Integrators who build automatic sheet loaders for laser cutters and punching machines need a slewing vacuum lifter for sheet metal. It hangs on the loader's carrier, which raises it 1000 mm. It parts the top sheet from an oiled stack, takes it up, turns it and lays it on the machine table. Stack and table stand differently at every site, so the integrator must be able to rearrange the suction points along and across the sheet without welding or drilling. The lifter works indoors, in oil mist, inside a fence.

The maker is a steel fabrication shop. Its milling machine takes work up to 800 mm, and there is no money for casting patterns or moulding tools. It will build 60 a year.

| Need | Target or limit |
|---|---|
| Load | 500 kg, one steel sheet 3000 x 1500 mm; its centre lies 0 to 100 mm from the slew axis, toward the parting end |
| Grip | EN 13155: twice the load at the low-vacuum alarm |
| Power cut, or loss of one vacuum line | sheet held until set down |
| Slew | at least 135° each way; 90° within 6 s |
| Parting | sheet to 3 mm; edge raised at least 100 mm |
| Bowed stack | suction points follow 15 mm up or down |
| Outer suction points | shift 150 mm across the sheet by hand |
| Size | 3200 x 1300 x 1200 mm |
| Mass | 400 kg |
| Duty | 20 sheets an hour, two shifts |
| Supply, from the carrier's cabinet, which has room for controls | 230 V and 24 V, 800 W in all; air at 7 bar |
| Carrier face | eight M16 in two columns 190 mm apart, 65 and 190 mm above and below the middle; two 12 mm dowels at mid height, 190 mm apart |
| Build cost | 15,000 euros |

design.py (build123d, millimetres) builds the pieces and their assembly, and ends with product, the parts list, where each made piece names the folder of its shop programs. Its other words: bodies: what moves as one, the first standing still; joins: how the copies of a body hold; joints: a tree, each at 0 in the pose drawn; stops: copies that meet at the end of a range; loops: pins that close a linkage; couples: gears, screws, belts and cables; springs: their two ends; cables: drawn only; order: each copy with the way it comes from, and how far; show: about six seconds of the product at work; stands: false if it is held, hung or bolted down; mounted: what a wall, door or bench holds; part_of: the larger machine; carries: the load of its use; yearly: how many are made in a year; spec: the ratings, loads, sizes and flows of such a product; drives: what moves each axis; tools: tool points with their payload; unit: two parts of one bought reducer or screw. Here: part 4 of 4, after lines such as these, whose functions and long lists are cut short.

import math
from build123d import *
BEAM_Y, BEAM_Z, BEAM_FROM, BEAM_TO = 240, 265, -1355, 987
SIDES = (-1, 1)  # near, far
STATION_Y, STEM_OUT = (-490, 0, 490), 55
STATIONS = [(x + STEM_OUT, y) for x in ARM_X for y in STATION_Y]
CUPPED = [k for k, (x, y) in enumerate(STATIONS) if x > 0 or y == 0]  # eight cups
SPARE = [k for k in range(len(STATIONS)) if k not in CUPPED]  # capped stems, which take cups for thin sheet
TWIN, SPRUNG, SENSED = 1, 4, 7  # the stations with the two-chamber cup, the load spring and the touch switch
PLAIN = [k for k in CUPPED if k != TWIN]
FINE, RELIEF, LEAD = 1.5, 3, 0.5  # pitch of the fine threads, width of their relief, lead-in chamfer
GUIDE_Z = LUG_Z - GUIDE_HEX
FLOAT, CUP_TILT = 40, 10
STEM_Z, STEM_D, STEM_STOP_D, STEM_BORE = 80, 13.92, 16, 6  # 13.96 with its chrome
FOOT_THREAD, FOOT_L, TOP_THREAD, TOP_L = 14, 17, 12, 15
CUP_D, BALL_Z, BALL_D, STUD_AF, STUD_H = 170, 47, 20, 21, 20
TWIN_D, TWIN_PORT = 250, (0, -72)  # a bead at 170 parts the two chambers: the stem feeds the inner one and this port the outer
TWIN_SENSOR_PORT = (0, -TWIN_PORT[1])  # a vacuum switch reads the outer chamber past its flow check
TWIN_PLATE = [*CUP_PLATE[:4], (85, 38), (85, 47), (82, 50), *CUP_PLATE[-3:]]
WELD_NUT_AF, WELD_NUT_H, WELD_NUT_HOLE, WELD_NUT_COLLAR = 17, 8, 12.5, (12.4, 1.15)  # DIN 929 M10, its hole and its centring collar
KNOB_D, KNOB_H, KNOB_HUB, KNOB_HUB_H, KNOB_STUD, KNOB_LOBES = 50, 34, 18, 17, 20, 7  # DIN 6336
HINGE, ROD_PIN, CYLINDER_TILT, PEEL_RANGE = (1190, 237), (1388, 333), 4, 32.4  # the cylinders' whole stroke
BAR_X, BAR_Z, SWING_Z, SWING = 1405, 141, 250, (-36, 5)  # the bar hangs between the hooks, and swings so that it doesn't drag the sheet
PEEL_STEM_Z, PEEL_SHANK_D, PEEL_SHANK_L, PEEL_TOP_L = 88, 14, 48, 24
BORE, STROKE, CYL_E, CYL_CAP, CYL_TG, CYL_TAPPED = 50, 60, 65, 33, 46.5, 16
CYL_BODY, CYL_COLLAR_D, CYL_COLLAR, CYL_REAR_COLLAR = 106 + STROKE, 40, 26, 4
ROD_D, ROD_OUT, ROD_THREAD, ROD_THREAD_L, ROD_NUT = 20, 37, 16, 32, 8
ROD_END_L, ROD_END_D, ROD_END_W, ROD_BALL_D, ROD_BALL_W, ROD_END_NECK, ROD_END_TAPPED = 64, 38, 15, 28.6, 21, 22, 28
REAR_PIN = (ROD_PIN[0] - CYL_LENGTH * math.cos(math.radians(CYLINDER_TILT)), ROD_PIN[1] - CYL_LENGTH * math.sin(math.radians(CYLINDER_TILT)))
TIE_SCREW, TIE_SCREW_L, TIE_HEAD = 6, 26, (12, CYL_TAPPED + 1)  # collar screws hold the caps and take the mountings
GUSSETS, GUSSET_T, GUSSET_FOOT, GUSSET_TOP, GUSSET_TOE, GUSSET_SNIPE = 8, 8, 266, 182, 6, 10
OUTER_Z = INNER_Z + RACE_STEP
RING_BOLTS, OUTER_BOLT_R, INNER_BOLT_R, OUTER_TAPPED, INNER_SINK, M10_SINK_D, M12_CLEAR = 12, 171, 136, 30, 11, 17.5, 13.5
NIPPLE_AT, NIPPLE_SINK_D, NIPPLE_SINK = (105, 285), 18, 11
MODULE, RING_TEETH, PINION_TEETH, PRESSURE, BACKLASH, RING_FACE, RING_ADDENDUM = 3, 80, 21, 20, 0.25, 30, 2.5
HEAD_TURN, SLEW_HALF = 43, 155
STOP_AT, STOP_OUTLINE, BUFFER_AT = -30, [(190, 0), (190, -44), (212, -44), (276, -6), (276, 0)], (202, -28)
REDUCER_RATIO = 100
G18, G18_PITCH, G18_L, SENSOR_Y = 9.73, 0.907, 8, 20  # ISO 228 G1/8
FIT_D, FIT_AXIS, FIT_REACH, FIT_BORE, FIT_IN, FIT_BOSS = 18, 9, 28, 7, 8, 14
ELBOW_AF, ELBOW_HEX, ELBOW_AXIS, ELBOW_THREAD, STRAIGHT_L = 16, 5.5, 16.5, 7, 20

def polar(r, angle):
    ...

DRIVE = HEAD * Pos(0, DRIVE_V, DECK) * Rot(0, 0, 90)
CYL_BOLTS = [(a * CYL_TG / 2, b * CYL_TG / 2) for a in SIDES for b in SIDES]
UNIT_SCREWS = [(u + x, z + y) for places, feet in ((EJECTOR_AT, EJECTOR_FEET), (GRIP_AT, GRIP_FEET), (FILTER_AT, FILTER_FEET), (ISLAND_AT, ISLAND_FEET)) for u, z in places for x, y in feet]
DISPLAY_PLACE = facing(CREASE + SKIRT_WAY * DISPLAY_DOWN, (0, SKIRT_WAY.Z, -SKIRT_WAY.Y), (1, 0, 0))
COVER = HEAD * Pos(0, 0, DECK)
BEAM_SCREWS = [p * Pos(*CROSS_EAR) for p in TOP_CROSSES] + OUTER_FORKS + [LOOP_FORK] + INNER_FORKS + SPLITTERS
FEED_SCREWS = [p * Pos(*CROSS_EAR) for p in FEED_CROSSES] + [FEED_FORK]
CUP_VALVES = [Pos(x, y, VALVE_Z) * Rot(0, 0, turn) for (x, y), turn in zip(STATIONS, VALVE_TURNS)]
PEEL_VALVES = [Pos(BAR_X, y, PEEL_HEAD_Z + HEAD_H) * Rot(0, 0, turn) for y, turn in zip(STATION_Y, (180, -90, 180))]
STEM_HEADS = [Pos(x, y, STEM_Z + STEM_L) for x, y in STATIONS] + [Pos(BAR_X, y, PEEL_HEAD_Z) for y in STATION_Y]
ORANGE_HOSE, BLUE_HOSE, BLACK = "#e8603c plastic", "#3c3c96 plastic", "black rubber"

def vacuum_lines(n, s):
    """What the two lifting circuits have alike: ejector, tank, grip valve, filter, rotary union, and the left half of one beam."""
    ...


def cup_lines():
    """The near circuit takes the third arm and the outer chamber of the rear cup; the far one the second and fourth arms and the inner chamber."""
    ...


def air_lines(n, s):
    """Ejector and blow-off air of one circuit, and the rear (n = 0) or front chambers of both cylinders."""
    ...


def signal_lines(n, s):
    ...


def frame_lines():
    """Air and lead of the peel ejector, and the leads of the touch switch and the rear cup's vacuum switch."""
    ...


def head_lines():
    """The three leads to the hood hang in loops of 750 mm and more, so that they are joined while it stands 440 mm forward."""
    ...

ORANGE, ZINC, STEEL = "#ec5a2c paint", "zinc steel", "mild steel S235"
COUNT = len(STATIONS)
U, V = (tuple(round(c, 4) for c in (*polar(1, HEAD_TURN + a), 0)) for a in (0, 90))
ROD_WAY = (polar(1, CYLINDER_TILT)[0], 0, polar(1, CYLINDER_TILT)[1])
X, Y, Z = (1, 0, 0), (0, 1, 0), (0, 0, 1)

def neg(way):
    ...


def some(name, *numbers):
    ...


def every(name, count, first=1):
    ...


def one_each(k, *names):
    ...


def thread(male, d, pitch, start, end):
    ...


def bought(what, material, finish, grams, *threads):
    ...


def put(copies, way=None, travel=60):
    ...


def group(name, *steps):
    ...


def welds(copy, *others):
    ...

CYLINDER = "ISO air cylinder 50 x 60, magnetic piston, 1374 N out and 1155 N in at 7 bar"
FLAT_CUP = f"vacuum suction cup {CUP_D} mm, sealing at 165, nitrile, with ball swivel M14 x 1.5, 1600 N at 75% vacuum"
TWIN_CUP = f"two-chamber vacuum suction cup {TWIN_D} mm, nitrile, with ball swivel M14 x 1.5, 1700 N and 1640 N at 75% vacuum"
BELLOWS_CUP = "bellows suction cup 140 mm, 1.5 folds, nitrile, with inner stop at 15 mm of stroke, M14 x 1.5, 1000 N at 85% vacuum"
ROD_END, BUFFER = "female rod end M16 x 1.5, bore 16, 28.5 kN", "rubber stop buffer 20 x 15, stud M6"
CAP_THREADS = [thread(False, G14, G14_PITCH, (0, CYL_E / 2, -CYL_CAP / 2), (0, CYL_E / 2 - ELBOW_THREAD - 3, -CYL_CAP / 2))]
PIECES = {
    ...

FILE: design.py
    "Hook nut": bought("serrated flange nut M8, class 8, zinc plated, DIN 6923", ZINC, ZINC, 7, thread(False, 8, 1.25, 0, 8)),
    "Weld nut": bought("hexagon weld nut M10, DIN 929", "cold-heading steel C10C", ORANGE, 10, thread(False, 10, 1.5, -WELD_NUT_COLLAR[1], WELD_NUT_H)),
    "Star knob": bought("star knob 50, M10x20 stud, DIN 6336", "PA6-GF30", "black plastic", 58, thread(True, 10, 1.5, 0, -KNOB_STUD)),
    "Guide bush": bought("wrapped composite bush 14 x 16 x 15", "mild steel strip with sintered bronze and PTFE lining", "bronze", 5.3),
    "Hanger bush": bought("wrapped composite bush 18 x 20 x 20", "mild steel strip with sintered bronze and PTFE lining", "bronze", 9),
    "Hanger shim": bought("shim ring DIN 988, 18 x 25 x 1", "stainless steel 304", "bright steel", 2),
    "Load spring": bought("polyurethane spring ring 22 x 14.5 x 16, 90 Shore A, 300 N/mm", "TPU", "black plastic", 4),
    "Hinge bush": bought("flanged composite bush 16 x 18 x 17, flange 24", "mild steel strip with sintered bronze and PTFE lining", "bronze", 8.3),
    "Cup stud": bought(FLAT_CUP, ZINC, ZINC, 60, thread(False, FOOT_THREAD, FINE, STEM_Z, STEM_Z - FOOT_L - 1)),
    "Cup plate": bought(FLAT_CUP, "aluminium", "aluminium", 160), "Cup lip": bought(FLAT_CUP, "rubber NBR", BLACK, 315),
    "Twin cup stud": bought(TWIN_CUP, ZINC, ZINC, 60, thread(False, FOOT_THREAD, FINE, STEM_Z, STEM_Z - FOOT_L - 1)),
    "Twin cup plate": bought(TWIN_CUP, "aluminium", "aluminium", 720, thread(False, TOP_THREAD, FINE, (*TWIN_PORT, TWIN_PLATE[-3][1]), (*TWIN_PORT, TWIN_PLATE[0][1])),
                             thread(False, G18, G18_PITCH, (*TWIN_SENSOR_PORT, TWIN_PLATE[-3][1]), (*TWIN_SENSOR_PORT, TWIN_PLATE[0][1]))),
    "Twin cup lip": bought(TWIN_CUP, "rubber NBR", BLACK, 800),
    "Stem cap": bought("sealing cap nut M14 x 1.5, DIN 917", ZINC, ZINC, 32, thread(False, FOOT_THREAD, FINE, 0, -FOOT_L - 1)),
    "Bellows plate": bought(BELLOWS_CUP, "aluminium", "aluminium", 160, thread(False, FOOT_THREAD, FINE, PEEL_STEM_Z, PEEL_STEM_Z - FOOT_L - 2)),
    "Bellows lip": bought(BELLOWS_CUP, "rubber NBR", BLACK, 405),
    "Circlip": {**bought("circlip DIN 471 for shaft 16", "spring steel", "blackened steel", 0.8), "flexible": True},
    "Rear circlip": {**bought("circlip DIN 471 for shaft 12", "spring steel", "blackened steel", 0.5), "flexible": True},
    "Eye bracket": bought("rear eye bracket MP4 for ISO 15552 cylinder 50", "aluminium", "black paint", 160),
    "Cylinder rear cap": bought(CYLINDER, "aluminium", "black paint", 330, *CAP_THREADS), "Cylinder front cap": bought(CYLINDER, "aluminium", "black paint", 360, *CAP_THREADS),
    "Cylinder barrel": bought(CYLINDER, "aluminium", "aluminium", 330, *[thread(False, TIE_SCREW, 1, (x, y, 0), (x, y, CYL_BODY - 2 * CYL_CAP)) for x, y in CYL_BOLTS]),
    "Collar screw": bought(CYLINDER, ZINC, ZINC, 14, thread(False, 8, 1.25, 0, 0.5 - CYL_TAPPED), thread(True, TIE_SCREW, 1, -TIE_HEAD[1], -TIE_HEAD[1] - TIE_SCREW_L)),
    "Cylinder rod": bought(CYLINDER, "steel C45", "chrome", 520, thread(True, ROD_THREAD, FINE, CYL_CAP + ROD_OUT + STROKE, CYL_CAP + ROD_OUT + STROKE + ROD_THREAD_L)),
    "Rod end": bought(ROD_END, ZINC, ZINC, 210, thread(False, ROD_THREAD, FINE, -ROD_END_L, ROD_END_TAPPED - ROD_END_L)),
    "Reed switch": bought("cylinder reed switch for T slot, drop-in, 24 V, with lead", "PA6", "black plastic", 3),
    "Hose cross": bought("push-in union cross, 10 mm tube, with fixing hole", "PBT-GF30", "black plastic", 30),
    "Hose fork": bought("push-in union Y, 10 mm tube, with fixing hole", "PBT-GF30", "black plastic", 26),
    "Air fork": bought("push-in union Y, 8 mm tube, with fixing hole", "PBT-GF30", "black plastic", 22),
    "Sensor splitter": bought("M8 two-way sensor splitter, 24 V", "TPU", "black plastic", 15),
    "Cable tie": {**bought("cable tie 4.8 x 370, nylon, 220 N", "PA6", "#c8421e plastic", 3), "flexible": True},
}

HOLDERS = [one_each(k + 1, "Sleeve", "Lug", "Weld nut") for k in range(COUNT)]
GUIDES = every("Guide", SPRUNG) + ["Short guide-1"] + every("Guide", COUNT - SPRUNG - 1, SPRUNG + 1)
CUP_PARTS = {k: one_each(1, "Twin cup stud", "Twin cup plate", "Twin cup lip") if k == TWIN else one_each(PLAIN.index(k) + 1, "Cup stud", "Cup plate", "Cup lip") for k in CUPPED}
TWIN_FITTINGS = [f"Cup valve-{len(STEM_HEADS) + 1}", "Vacuum sensor-3"]
SERVO_CASE = one_each(1, "Servo stator", "Servo brake", "Servo encoder")
FRAME_BODY = [
    *one_each(1, "Inner race", "Switch target", "Base plate", "Hub", "Pedestal flange", "Stop dog", "Near beam", "Far beam", "Union housing", "Torque arm screw", "Load spring", "Switch plate", "Touch switch"),
    "Switch nut-4", *GUIDES, *every("Inner race bolt", RING_BOLTS), *every("Gusset", GUSSETS),
    *[copy for name, count in {
        "Target screw": 2, "Pad bolt": 8, "Pad nut": 8, "Beam cap": 4, "Cross member": 2, "Pad": 4, "Cheek": 4, "Cheek tie": 2, "Cross arm": 4, "Arm cap": 8, "Crush tube": 16, "Saddle": 8, "U-bolt": 8, "U-bolt nut": 16,
        "Sleeve": COUNT, "Lug": COUNT, "Weld nut": COUNT, "Star knob": COUNT, "Arm stop": 8, "Guide bush": 2 * COUNT, "Spring": COUNT,
        "Hinge pin": 2, "Rear pin": 2, "Circlip": 2, "Rear circlip": 2, "Rear spacer": 4, "Peel ejector": 1, "Ejector screw": 2, "Hose cross": 4, "Hose fork": 4, "Air fork": 2, "Sensor splitter": 2,
        "Fitting screw": len(FEED_SCREWS + BEAM_SCREWS), "Cable tie": 3}.items() for copy in every(name, count)]]
PEEL_BODY = [
    *some("Circlip", 3, 4),
    *[copy for name, count in {"Hook": 4, "Hook tie": 1, "Hinge boss": 2, "Hinge bush": 4, "Hook spacer": 4, "Hanger shim": 2, "Hook bolt": 4, "Hook nut": 4, "Rod pin": 2}.items() for copy in every(name, count)]]
BAR_BODY = [
    "Peel bar-1", *some("Arm cap", 9, 10), *every("Hanger", 2), *every("Hanger bush", 2), *[copy for name in ("Stem head", "Head screw", "Cup valve") for copy in every(name, 3, COUNT + 1)],
    *[copy for name in ("Stem tube", "Peel stem", "Peel washer", "Peel nut", "Bellows plate", "Bellows lip") for copy in every(name, 3)]]
CYLINDER_CASE = ("Cylinder rear cap", "Cylinder barrel", "Cylinder front cap")
BODIES = {
    "head": ["Floor plate-1"], "frame": FRAME_BODY, "peel arm": PEEL_BODY, "peel bar": BAR_BODY,  # the ball row runs at half the slew, and each spring's foot goes with its stem
    "pinion": one_each(1, "Reducer output", "Key", "Pinion", "End washer", "Pinion screw"), "rotor": one_each(1, "Servo rotor", "Reducer input", "Hub screw"),
    **{f"cylinder {n}": [*one_each(n, *CYLINDER_CASE, "Eye bracket"), *every("Collar screw", 8, 8 * n - 7), *every("Eye screw", 4, 4 * n - 3), *every("Cylinder fitting", 2, 2 * n - 1), *every("Reed switch", 2, 2 * n - 1)] for n in (1, 2)},
    **{f"rod {n}": one_each(n, "Cylinder rod", "Rod nut", "Rod end") for n in (1, 2)},
    **{f"stem {k + 1}": [*one_each(k + 1, "Stem", "Stem head", "Head screw", "Cup valve"), CUP_PARTS[k][0] if k in CUPPED else f"Stem cap-{SPARE.index(k) + 1}"] for k in range(COUNT)},
    **{f"cup {n + 1}": CUP_PARTS[k][1:] + TWIN_FITTINGS * (k == TWIN) for n, k in enumerate(CUPPED)},
}

# Threadlocker holds the guides, the arm stops, the set screws of the stem heads, the ring's bolts and the screws of the feet, the switch target and the slew drive; thread sealant holds and seals stems, cups and fittings.
JOINS = [  # MIG fillet welds; the cover's corners are TIG welded and ground smooth, the weld nuts projection welded, the earth stud shot on
    *welds("Rib-1", "Foot-1", "Foot-2"), *welds("Rib-2", "Foot-3", "Foot-4"), *welds("Back plate-1", "Rib-1", "Rib-2", "Foot-2", "Foot-4", "Top member-1", "Low member-1"),
    *[join for member in ("Top member-1", "Low member-1") for join in welds(member, "Bracket flange-1", "Bracket end-1", "Upright-1", "Upright-2")],
    *[join for upright in every("Upright", 2) for join in welds(upright, "Bracket web-1", "Bracket band-1")], *welds("Cover-1", *every("Cover side", 2), "Earth stud-1"),
    *[join for n in (1, 2) for cap in every("Tank cap", 2, 2 * n - 1) for join in welds(cap, f"Tank shell-{n}", f"Tank strap-{n}")],
    *welds("Hub-1", "Base plate-1", "Pedestal flange-1"), *welds("Stop dog-1", "Pedestal flange-1"),
    *[join for gusset in every("Gusset", GUSSETS) for join in welds(gusset, "Base plate-1", "Hub-1", "Pedestal flange-1")],
    *[join for n, beam in ((1, "Near beam-1"), (3, "Far beam-1")) for join in welds(beam, *every("Cross member", 2), *every("Beam cap", 2, n), *every("Pad", 2, n), *every("Cheek", 2, n))],
    *[join for n in (1, 2) for join in welds(f"Cheek tie-{n}", *every("Cheek", 2, 2 * n - 1)) + welds(f"Hinge boss-{n}", *every("Hook", 2, 2 * n - 1))],
    *[join for n in range(1, 5) for join in welds(f"Cross arm-{n}", *every("Arm cap", 2, 2 * n - 1), *every("Crush tube", 4, 4 * n - 3))], *welds("Peel bar-1", *every("Hanger", 2), *every("Stem tube", 3), *some("Arm cap", 9, 10)),
    *[join for holder in HOLDERS for join in welds(*holder)], *welds(f"Sleeve-{SENSED + 1}", "Switch plate-1"), *welds("Hook tie-1", "Hook-2", "Hook-3"),
    *[[f"Guide bush-{k + 1}", GUIDES[k % COUNT], "press"] for k in range(2 * COUNT)], *[[f"Hinge bush-{k + 1}", f"Hinge boss-{k // 2 + 1}", "press"] for k in range(4)],
    *[[f"Hanger bush-{n}", f"Hanger-{n}", "press"] for n in (1, 2)],
    *[[lip, plate, "glue"] for _, plate, lip in CUP_PARTS.values()], *[[f"Bellows lip-{n}", f"Bellows plate-{n}", "glue"] for n in (1, 2, 3)],  # vulcanised on by their maker
    ["Grommet-1", "Panel-1", "snap"], ["Servo rotor-1", "Reducer input-1", "clamp"],
    *[[module, "DIN rail-1", "snap"] for module in one_each(1, "IO module", "Terminal block", "Alarm battery")],
    *[[f"Reed switch-{k + 1}", f"Cylinder barrel-{k // 2 + 1}", "snap"] for k in range(4)],  # dropped into the slot and locked by a grub screw of their own
    *[[tie, beam, "tie"] for tie, beam in zip(every("Cable tie", 3), ("Near beam-1", "Far beam-1", "Near beam-1"))],
]

DRIVE_AT = list(DRIVE.position)
JOINTS = [
    {"name": "slew", "type": "hinge", "on": "head", "moves": "frame", "at": [0, 0, OUTER_Z], "axis": Z, "range": [HEAD_TURN - SLEW_HALF, HEAD_TURN + SLEW_HALF]},
    {"name": "pinion", "type": "hinge", "on": "head", "moves": "pinion", "at": DRIVE_AT, "axis": Z},
    {"name": "slew rotor", "type": "hinge", "on": "head", "moves": "rotor", "at": DRIVE_AT, "axis": Z},
    {"name": "peel", "type": "hinge", "on": "frame", "moves": "peel arm", "at": [HINGE[0], 0, HINGE[1]], "axis": neg(Y), "range": [0, PEEL_RANGE]},
    {"name": "swing", "type": "hinge", "on": "peel arm", "moves": "peel bar", "at": [BAR_X, 0, SWING_Z], "axis": neg(Y), "range": list(SWING), "holds_by": "load"},
    *[joint for n, s in zip((1, 2), SIDES) for joint in (
        {"name": f"cylinder swing {n}", "type": "hinge", "on": "frame", "moves": f"cylinder {n}", "at": [REAR_PIN[0], s * BEAM_Y, REAR_PIN[1]], "axis": neg(Y)},
        {"name": f"stroke {n}", "type": "slide", "on": f"cylinder {n}", "moves": f"rod {n}", "at": [ROD_PIN[0], s * BEAM_Y, ROD_PIN[1]], "axis": neg(ROD_WAY), "range": [0, STROKE]})],
    *[{"name": f"float {k + 1}", "type": "slide", "on": "frame", "moves": f"stem {k + 1}", "at": [x, y, GUIDE_Z], "axis": Z, "range": [0, FLOAT]} for k, (x, y) in enumerate(STATIONS)],
    *[{"name": f"swivel {n + 1}", "type": "ball", "on": f"stem {k + 1}", "moves": f"cup {n + 1}", "at": [*STATIONS[k], BALL_Z], "axis": Z, "range": [-CUP_TILT, CUP_TILT], "holds_by": "load"}
      for n, k in enumerate(CUPPED)],
]

ORDER = [
    group("frame weldment", put("Near beam-1"), put(every("Cross member", 2), Y), put("Far beam-1", Y), put(some("Beam cap", 1, 3), neg(X)), put(some("Beam cap", 2, 4), X), put(every("Pad", 4), Z),
          put(some("Cheek", 1, 3), neg(Y)), put(some("Cheek", 2, 4), Y), put(every("Cheek tie", 2), neg(Z))),
    group("pedestal", put("Base plate-1"), put("Hub-1", Z), put("Pedestal flange-1", Z),
          *[put(f"Gusset-{k + 1}", (*polar(1, (k + 0.5) * 360 / GUSSETS), 0), 300) for k in range(GUSSETS)], put("Stop dog-1", Z)),
    group("bracket", put("Low member-1"), put(every("Upright", 2), Z), put("Top member-1", Z), put("Bracket web-1", V, 120), put("Bracket band-1", neg(V)), put("Bracket flange-1", neg(U)), put("Bracket end-1", U)),
    group("chassis", put("Back plate-1"), put(every("Rib", 2), neg(V)), put(some("Foot", 1, 2), U), put(some("Foot", 3, 4), neg(U)), put("@bracket", V, 120)),
    group("floor", put("Floor plate-1"), put("Slew stop-1", neg(Z)), put(every("Stop screw", 2), Z),
          *[put(one_each(n, "Buffer stud", "Buffer rubber"), (*polar(s, HEAD_TURN + STOP_AT + 90), 0)) for n, s in zip((1, 2), SIDES)]),
    group("hood", put("Cover-1"), put("Cover side-1", neg(U)), put("Cover side-2", U), put("Earth stud-1", neg(Z)), put("Earth terminal-3", neg(Z)), put("Earth nut-1", neg(Z)), put("Alarm beacon-1", Z), put("Panel nut-1", neg(Z)),
          put("Vacuum display-1", DISPLAY_WAY := tuple((COVER * DISPLAY_PLACE).z_axis.direction)), put("Panel nut-2", neg(DISPLAY_WAY))),
    *[group(f"tank {n}", put(f"Tank shell-{n}"), put(f"Tank cap-{2 * n - 1}", Z), put(f"Tank cap-{2 * n}", neg(Z)), put(f"Tank strap-{n}", V)) for n in (1, 2)],
    *[group(f"holder {k + 1}", put(sleeve), put(nut, Z), put(lug, neg(Z)), *[put("Switch plate-1", X)] * (k == SENSED)) for k, (sleeve, lug, nut) in enumerate(HOLDERS)],
    *[group(f"arm {n}", put(f"Cross arm-{n}"), put(f"Arm cap-{2 * n - 1}", neg(Y)), put(f"Arm cap-{2 * n}", Y), put(every("Crush tube", 4, 4 * n - 3), Z),
            put(f"@holder {3 * n - 1}", Y, 620), put(f"@holder {3 * n}", Y, 130), put(f"@holder {3 * n - 2}", neg(Y), 130), put(every("Arm stop", 2, 2 * n - 1), neg(Z))) for n in range(1, 5)],
    group("peel weldment", put("Hook tie-1"), put("Hook-2", neg(Y)), put("Hook-3", Y),
          put("Hinge boss-1", neg(Y), 100), put("Hinge boss-2", Y, 100), put(some("Hook spacer", 3, 4), X), put("Hook-1", neg(Y)), put("Hook-4", Y),  # the spacers set the gap for welding
          put("Hook bolt-3", neg(Y)), put("Hook bolt-4", Y), put("Hook nut-3", Y), put("Hook nut-4", neg(Y)), put(some("Hinge bush", 1, 3), neg(Y)), put(some("Hinge bush", 2, 4), Y)),
    group("bar weldment", put("Peel bar-1"), put(every("Stem tube", 3), Z), put("Arm cap-9", neg(Y)), put("Arm cap-10", Y), put(every("Hanger", 2), Z),
          put(every("Hanger bush", 2), neg(Y)), put(every("Hook spacer", 2), neg(Y)), put("Hanger shim-1", neg(Y)), put("Hanger shim-2", Y)),
    *[group(f"cylinder {n}", put(one_each(n, *CYLINDER_CASE, "Cylinder rod") + every("Collar screw", 8, 8 * n - 7)), put(f"Eye bracket-{n}", neg(ROD_WAY)), put(every("Eye screw", 4, 4 * n - 3), neg(ROD_WAY)),
            put(f"Rod nut-{n}", ROD_WAY), put(f"Rod end-{n}", ROD_WAY), put(every("Cylinder fitting", 2, 2 * n - 1), (0, -s, 0)), put(every("Reed switch", 2, 2 * n - 1), Z))
      for n, s in zip((1, 2), SIDES)],
    group("slewing ring", put(one_each(1, "Outer race", "Inner race", "Ball row", "Lower seal", "Upper seal")),
          *[put(f"Grease nipple-{k + 1}", (*polar(1, HEAD_TURN + a), 0)) for k, a in enumerate(NIPPLE_AT)]),
    group("gearing", put(one_each(1, "Reducer case", "Reducer output", "Reducer input")), put("Key-1", V), put("Pinion-1", neg(Z)), put("End washer-1", neg(Z)), put("Pinion screw-1", neg(Z)),
          put([*SERVO_CASE, "Servo rotor-1"], Z), put(every("Servo screw", 4), Z, 180), put("Hub screw-1", neg(U), 55)),
    group("equipment", put("Panel-1"), put("Grommet-1", neg(V)), put([*every("Ejector", 2), *every("Grip valve", 2), *every("Vacuum filter", 2), "Valve island-1", "DIN rail-1"], neg(V)),
          put(every("Unit screw", len(UNIT_SCREWS)) + every("Rail screw", 2), neg(V), 100), put(every("Vacuum sensor", 2), neg(V)),
          put(one_each(1, "IO module", "Terminal block", "Alarm battery"), neg(V))),
    put("@frame weldment"),
    put(every("Saddle", 8), neg(Z)), *[put(f"@arm {n}", neg(Z), 120) for n in range(1, 5)], put(every("U-bolt", 8), Z, 170), put(every("U-bolt nut", 16), neg(Z)),
    put(every("Star knob", COUNT), Z),
    put(GUIDES, neg(Z), 80), put(every("Guide bush", COUNT), Z, 90), put(every("Guide bush", COUNT, COUNT + 1), Z),
    put(every("Stem", COUNT), neg(Z), 100), put("Load spring-1", Z), put(every("Stem head", COUNT), Z), put(every("Spring", COUNT), neg(Z), 100), put(every("Stem cap", len(SPARE)), neg(Z)),
    *[put(parts, neg(Z)) for parts in CUP_PARTS.values()], put(TWIN_FITTINGS, Z, 20), put("Touch switch-1", Y), put("Switch nut-4", Y),
    put("@peel weldment", X, 100), put("Hinge pin-1", neg(Y), 120), put("Hinge pin-2", Y, 120), put("Circlip-1", Y), put("Circlip-2", neg(Y)),
    put("@bar weldment", neg(Z), 120), put("Hook bolt-1", neg(Y)), put("Hook bolt-2", Y), put("Hook nut-1", Y), put("Hook nut-2", neg(Y)),
    put(every("Peel stem", 3), neg(Z), 90), put(every("Peel washer", 3), Z), put(every("Peel nut", 3), Z), put(every("Stem head", 3, COUNT + 1), Z), put(every("Head screw", COUNT + 3), neg(Y), 20),
    put(every("Cup valve", COUNT + 3), Z),
    *[put(one_each(n, "Bellows plate", "Bellows lip"), neg(Z)) for n in (1, 2, 3)],
    put("@cylinder 1", Z, 100), put("@cylinder 2", Z, 100), {"put": every("Rear spacer", 4), "path": [[-12, 0, 0], [0, 0, 70]]},
    put(one_each(1, "Rear pin", "Rod pin"), neg(Y), 120), put(one_each(2, "Rear pin", "Rod pin"), Y, 120), put(["Rear circlip-1", "Circlip-3"], Y), put(["Rear circlip-2", "Circlip-4"], neg(Y)),
    put("@pedestal", Z, 100), put(every("Pad bolt", 8), Z), put(every("Pad nut", 8), neg(Z), 40),
    put(every("Hose cross", 2) + ["Hose fork-4", "Peel ejector-1"], neg(Z), 120), put(every("Fitting screw", 3) + every("Ejector screw", 2), neg(Z), 120),
    put([*some("Hose cross", 3, 4), "Hose fork-3", *every("Sensor splitter", 2)], Z), put(some("Fitting screw", 4, 5, 8, 11, 12), Z),
    put(every("Hose fork", 2) + every("Air fork", 2), neg(Y)), put(some("Fitting screw", 6, 7, 9, 10), neg(Y)),
    put("@slewing ring", Z, 100), put(every("Inner race bolt", RING_BOLTS) + ["Switch target-1"], Z, 80), put(every("Target screw", 2), Z),
    put("@floor", Z, 100), put(every("Outer race bolt", RING_BOLTS), Z),
    put(one_each(1, "Union shaft", "Union housing"), neg(Z), 260), put(every("Union screw", 4), Z), put("Torque arm screw-1", neg(Z)),
    put("@chassis", Z, 100), put(every("Foot screw", 4), Z),
    put(every("Slew switch", 3), Z), put(every("Switch nut", 3), Z),
    put(one_each(1, "Power socket", "Control socket", "Encoder socket", "Filter regulator"), V, 140), put(every("Regulator screw", 2), V, 140), put(every("Earth terminal", 2), neg(V)), put(every("Earth screw", 2), neg(V)),
    put("@gearing", Z, 100), put(every("Reducer screw", 4), Z, 330),
    put("@tank 1", Z, 500), put("@tank 2", Z, 500), put(every("Tank screw", 4), neg(V), 260), put(some("Tank elbow", 1, 3), Z),
    {"put": some("Tank elbow", 2, 4), "path": [[0, 0, -9], [-260 * c for c in V]]},
    put("@equipment", neg(V), 160), put(every("Panel screw", 4), neg(V)), {"put": every("Cable tie", 3), "in_place": "tied"},
    put("@hood", neg(V), 440), put(every("Cover screw", 4), neg(U)), put(every("Cover screw", 4, 5), U),
]

# A cycle: the carrier sets the cups down until the touch switch trips, and the peel arm rides up on its exhausted cylinders. All cups grip. The cylinders curl the top sheet's
#   edge off the stack (sheet to 3 mm; thicker plate parts by its weight and isn't peeled), the carrier lifts, the arm goes back, the head slews, the carrier sets down,
#   and blow-off air frees the sheet. It works inside the loader's fence.
# Slew: 381:1 and 30 degrees a second at 1900 rpm. Frame and plate (615 kg m2) at 0.3 rad/s2 and the ring's friction take 240 N m; at the motor they are 42 kg cm2, 15 times its rotor.
#   The amplifier holds the motor's 780 N m at the ring to 350, and 550 at peak: 144 N m and 4.9 kN on the gearbox, 136 MPa on the key.
#   From full speed the axis stops in 10 degrees at 550 N m and in 8 on the brake, 50 ms of delay included; the limit switches trip 13 degrees before the buffers.
# Peel: 2 x 1155 N on a crank of 82 mm (128 at the top) x 0.9 = 170 N m; arm and 40 kg of sheet edge ask 116, and 152 at most at the top. The pivot goes 113 mm up and 40 in,
#   and the bar swings under it as the sheet leads it, so that the sheet stays where the other cups hold it.
# Grip: 500 kg is a plate of 3000 x 1500 that covers all eight cups, its centre 0 to 100 mm from the slew axis toward the peel end; the loader's stack stops place it.
#   The ejectors give 85% vacuum, and the alarm sounds at 75%. There a 170 cup holds 1600 N, and the two-chamber cup 3340 N: together over
#   twice the load, as EN 13155 asks. Either circuit alone holds the plate at 75% until it is set down, with 1300 N on a 170 cup and 1530 N on the inner chamber.
#   With a sheet on, the carrier starts and stops at under 0.05 g.
#   A plate that misses the rear cup may weigh 150 kg. The carrier lifts only once the rear cup's own vacuum switch has opened, and checks that it closes at each release;
#   a key switch in its cabinet mutes it for such short plates.
product = {
    "name": "Slewing vacuum lifter for sheet metal, 500 kg", "yearly": 60, "pieces": PIECES, "bodies": BODIES, "joins": JOINS, "joints": JOINTS,
    "part_of": "sheet loader, whose carrier gives the 1000 mm lift", "stands": False, "mounted": ["Bracket flange-1"],
    "stops": [*[stop for k, guide in enumerate(GUIDES) for stop in ({"joint": f"float {k + 1}", "at": 0, "between": [f"Stem head-{k + 1}", "Load spring-1" if k == SPRUNG else guide]},
                                                                    {"joint": f"float {k + 1}", "at": FLOAT, "between": [f"Stem-{k + 1}", guide]})],
              *[{"joint": "swing", "at": at, "between": ["Hanger-1", "Hook spacer-3"]} for at in SWING]],
    "loops": [{"between": [f"rod {n}", "peel arm"], "at": [ROD_PIN[0], s * BEAM_Y, ROD_PIN[1]], "axis": Y} for n, s in zip((1, 2), SIDES)],
    "couples": [{"follows": "pinion", "drive": "slew", "ratio": RING_TEETH / PINION_TEETH, "between": ["Pinion-1", "Inner race-1"]},
                {"follows": "slew rotor", "drive": "pinion", "ratio": REDUCER_RATIO, "between": ["Reducer input-1", "Reducer output-1"], "unit": True}],
    "springs": [{"copy": f"Spring-{k + 1}", "from": ["frame", [x, y, GUIDE_Z]], "to": [f"stem {k + 1}", [x, y, STEM_Z]]} for k, (x, y) in enumerate(STATIONS)],
    "drives": [{"joint": "slew", "by": ["Servo stator-1", "Servo rotor-1"], "rated": 350, "peak": 550, "speed": 30, "brake": True},
               {"joint": "peel", "by": ["Cylinder barrel-1", "Cylinder rod-1"], "rated": 170, "peak": 190, "speed": 20}],  # both cylinders drive it, and the rating is theirs together
    "tools": [{"on": "Base plate-1", "at": [50, 0, 0], "payload_kg": 500}, {"on": "Peel bar-1", "at": [BAR_X, 0, 0], "payload_kg": 40}],
    "carries": [{"on": [plate for _, plate, _ in CUP_PARTS.values()], "newtons": 4905}],
    # Supply, all from the carrier's cabinet, which holds the fuses, the servo amplifier and the two-channel stop (torque off, brake on, peel and release rails off, cups left gripping):
    #   servo 230 V 4.4 A (the amplifier's limit) with earth, and brake 24 V 0.4 A: power socket, 8 mm cable to the motor
    #   earth: from the power socket to its own screw on the back plate, and from a second screw to a stud in the cover
    #   encoder 5 V 0.1 A: encoder socket, 6 mm cable
    #   three fused 24 V rails and the field bus: control socket, 8 mm cable, terminal block, and a group of outputs each in the I/O module
    #     control rail 1.5 A, always on: module, switches, battery, and the normally open valves of the three ejectors, which suck without power
    #     peel rail 0.1 A, cut by the stop: the 5/3 valve, whose centre lets the arm sink through the flow controls; these meter the air in too, as each peel starts exhausted
    #     release rail 0.6 A, cut by the stop: two grip valves 0.2 A each and three blow-offs. It comes on only at the touch switch's signal, and holds itself until the next grip
    #   wired through the terminals to the stop circuit: the two slew limit switches, and the touch switch by the slip ring
    #   inputs of the module: 4 to 20 mA of both vacuum switches, the home switch, and by the slip ring four reed switches (two splitters) and the vacuum switches of the peel ejector and the rear cup
    #   alarm 24 V 0.1 A, from the battery and without the bus: either vacuum switch's contact or the mains-fail contact lights and sounds the beacon through the terminals' relay,
    #     which mutes the vacuum contacts only while the grip valves are powered shut; the display reads both 4 to 20 mA loops
    #   air 7 bar: filter regulator, valve terminal, one ejector for each lifting circuit, and through the rotary union the cylinders and the peel ejector
    "cables": [line for n, s in enumerate(SIDES) for line in vacuum_lines(n, s) + air_lines(n, s) + signal_lines(n, s)] + cup_lines() + frame_lines() + head_lines(),
    "order": ORDER,
    "show": [{"move": {**{f"float {k + 1}": 25 for k in range(COUNT)}, "peel": 6.7, "swing": -6}, "seconds": 0.8}, {"move": {"peel": 32, "swing": -27}, "seconds": 1.6},
             {"move": {f"float {k + 1}": 0 for k in range(COUNT)}, "seconds": 0.7}, {"move": {"peel": 0, "swing": 0}, "seconds": 1.6}, {"move": {"slew": 90}, "seconds": 3}, {"move": {"slew": 0}, "seconds": 3}],
    "spec": {"grams": 300000, "volts": 230, "watts": 800, "size": [2830, 1150, 1080],
             "loads": [{"joint": "slew", "newton_metres": 550}, {"on": CUP_PARTS[6][1], "newtons": 1300, "way": neg(Z)}, {"on": CUP_PARTS[TWIN][1], "newtons": 1530, "way": neg(Z)}],
             "flows": [{"of": "air", "bar": 0.85, "bore": 5, "in": [x, y, z], "out": list((valve * Pos(FIT_REACH - 3, 0, ELBOW_AXIS)).position)}
                       for (x, y), z, valve in ((STATIONS[6], 33, CUP_VALVES[6]), ((BAR_X, STATION_Y[0]), 64, PEEL_VALVES[0]))]},
}
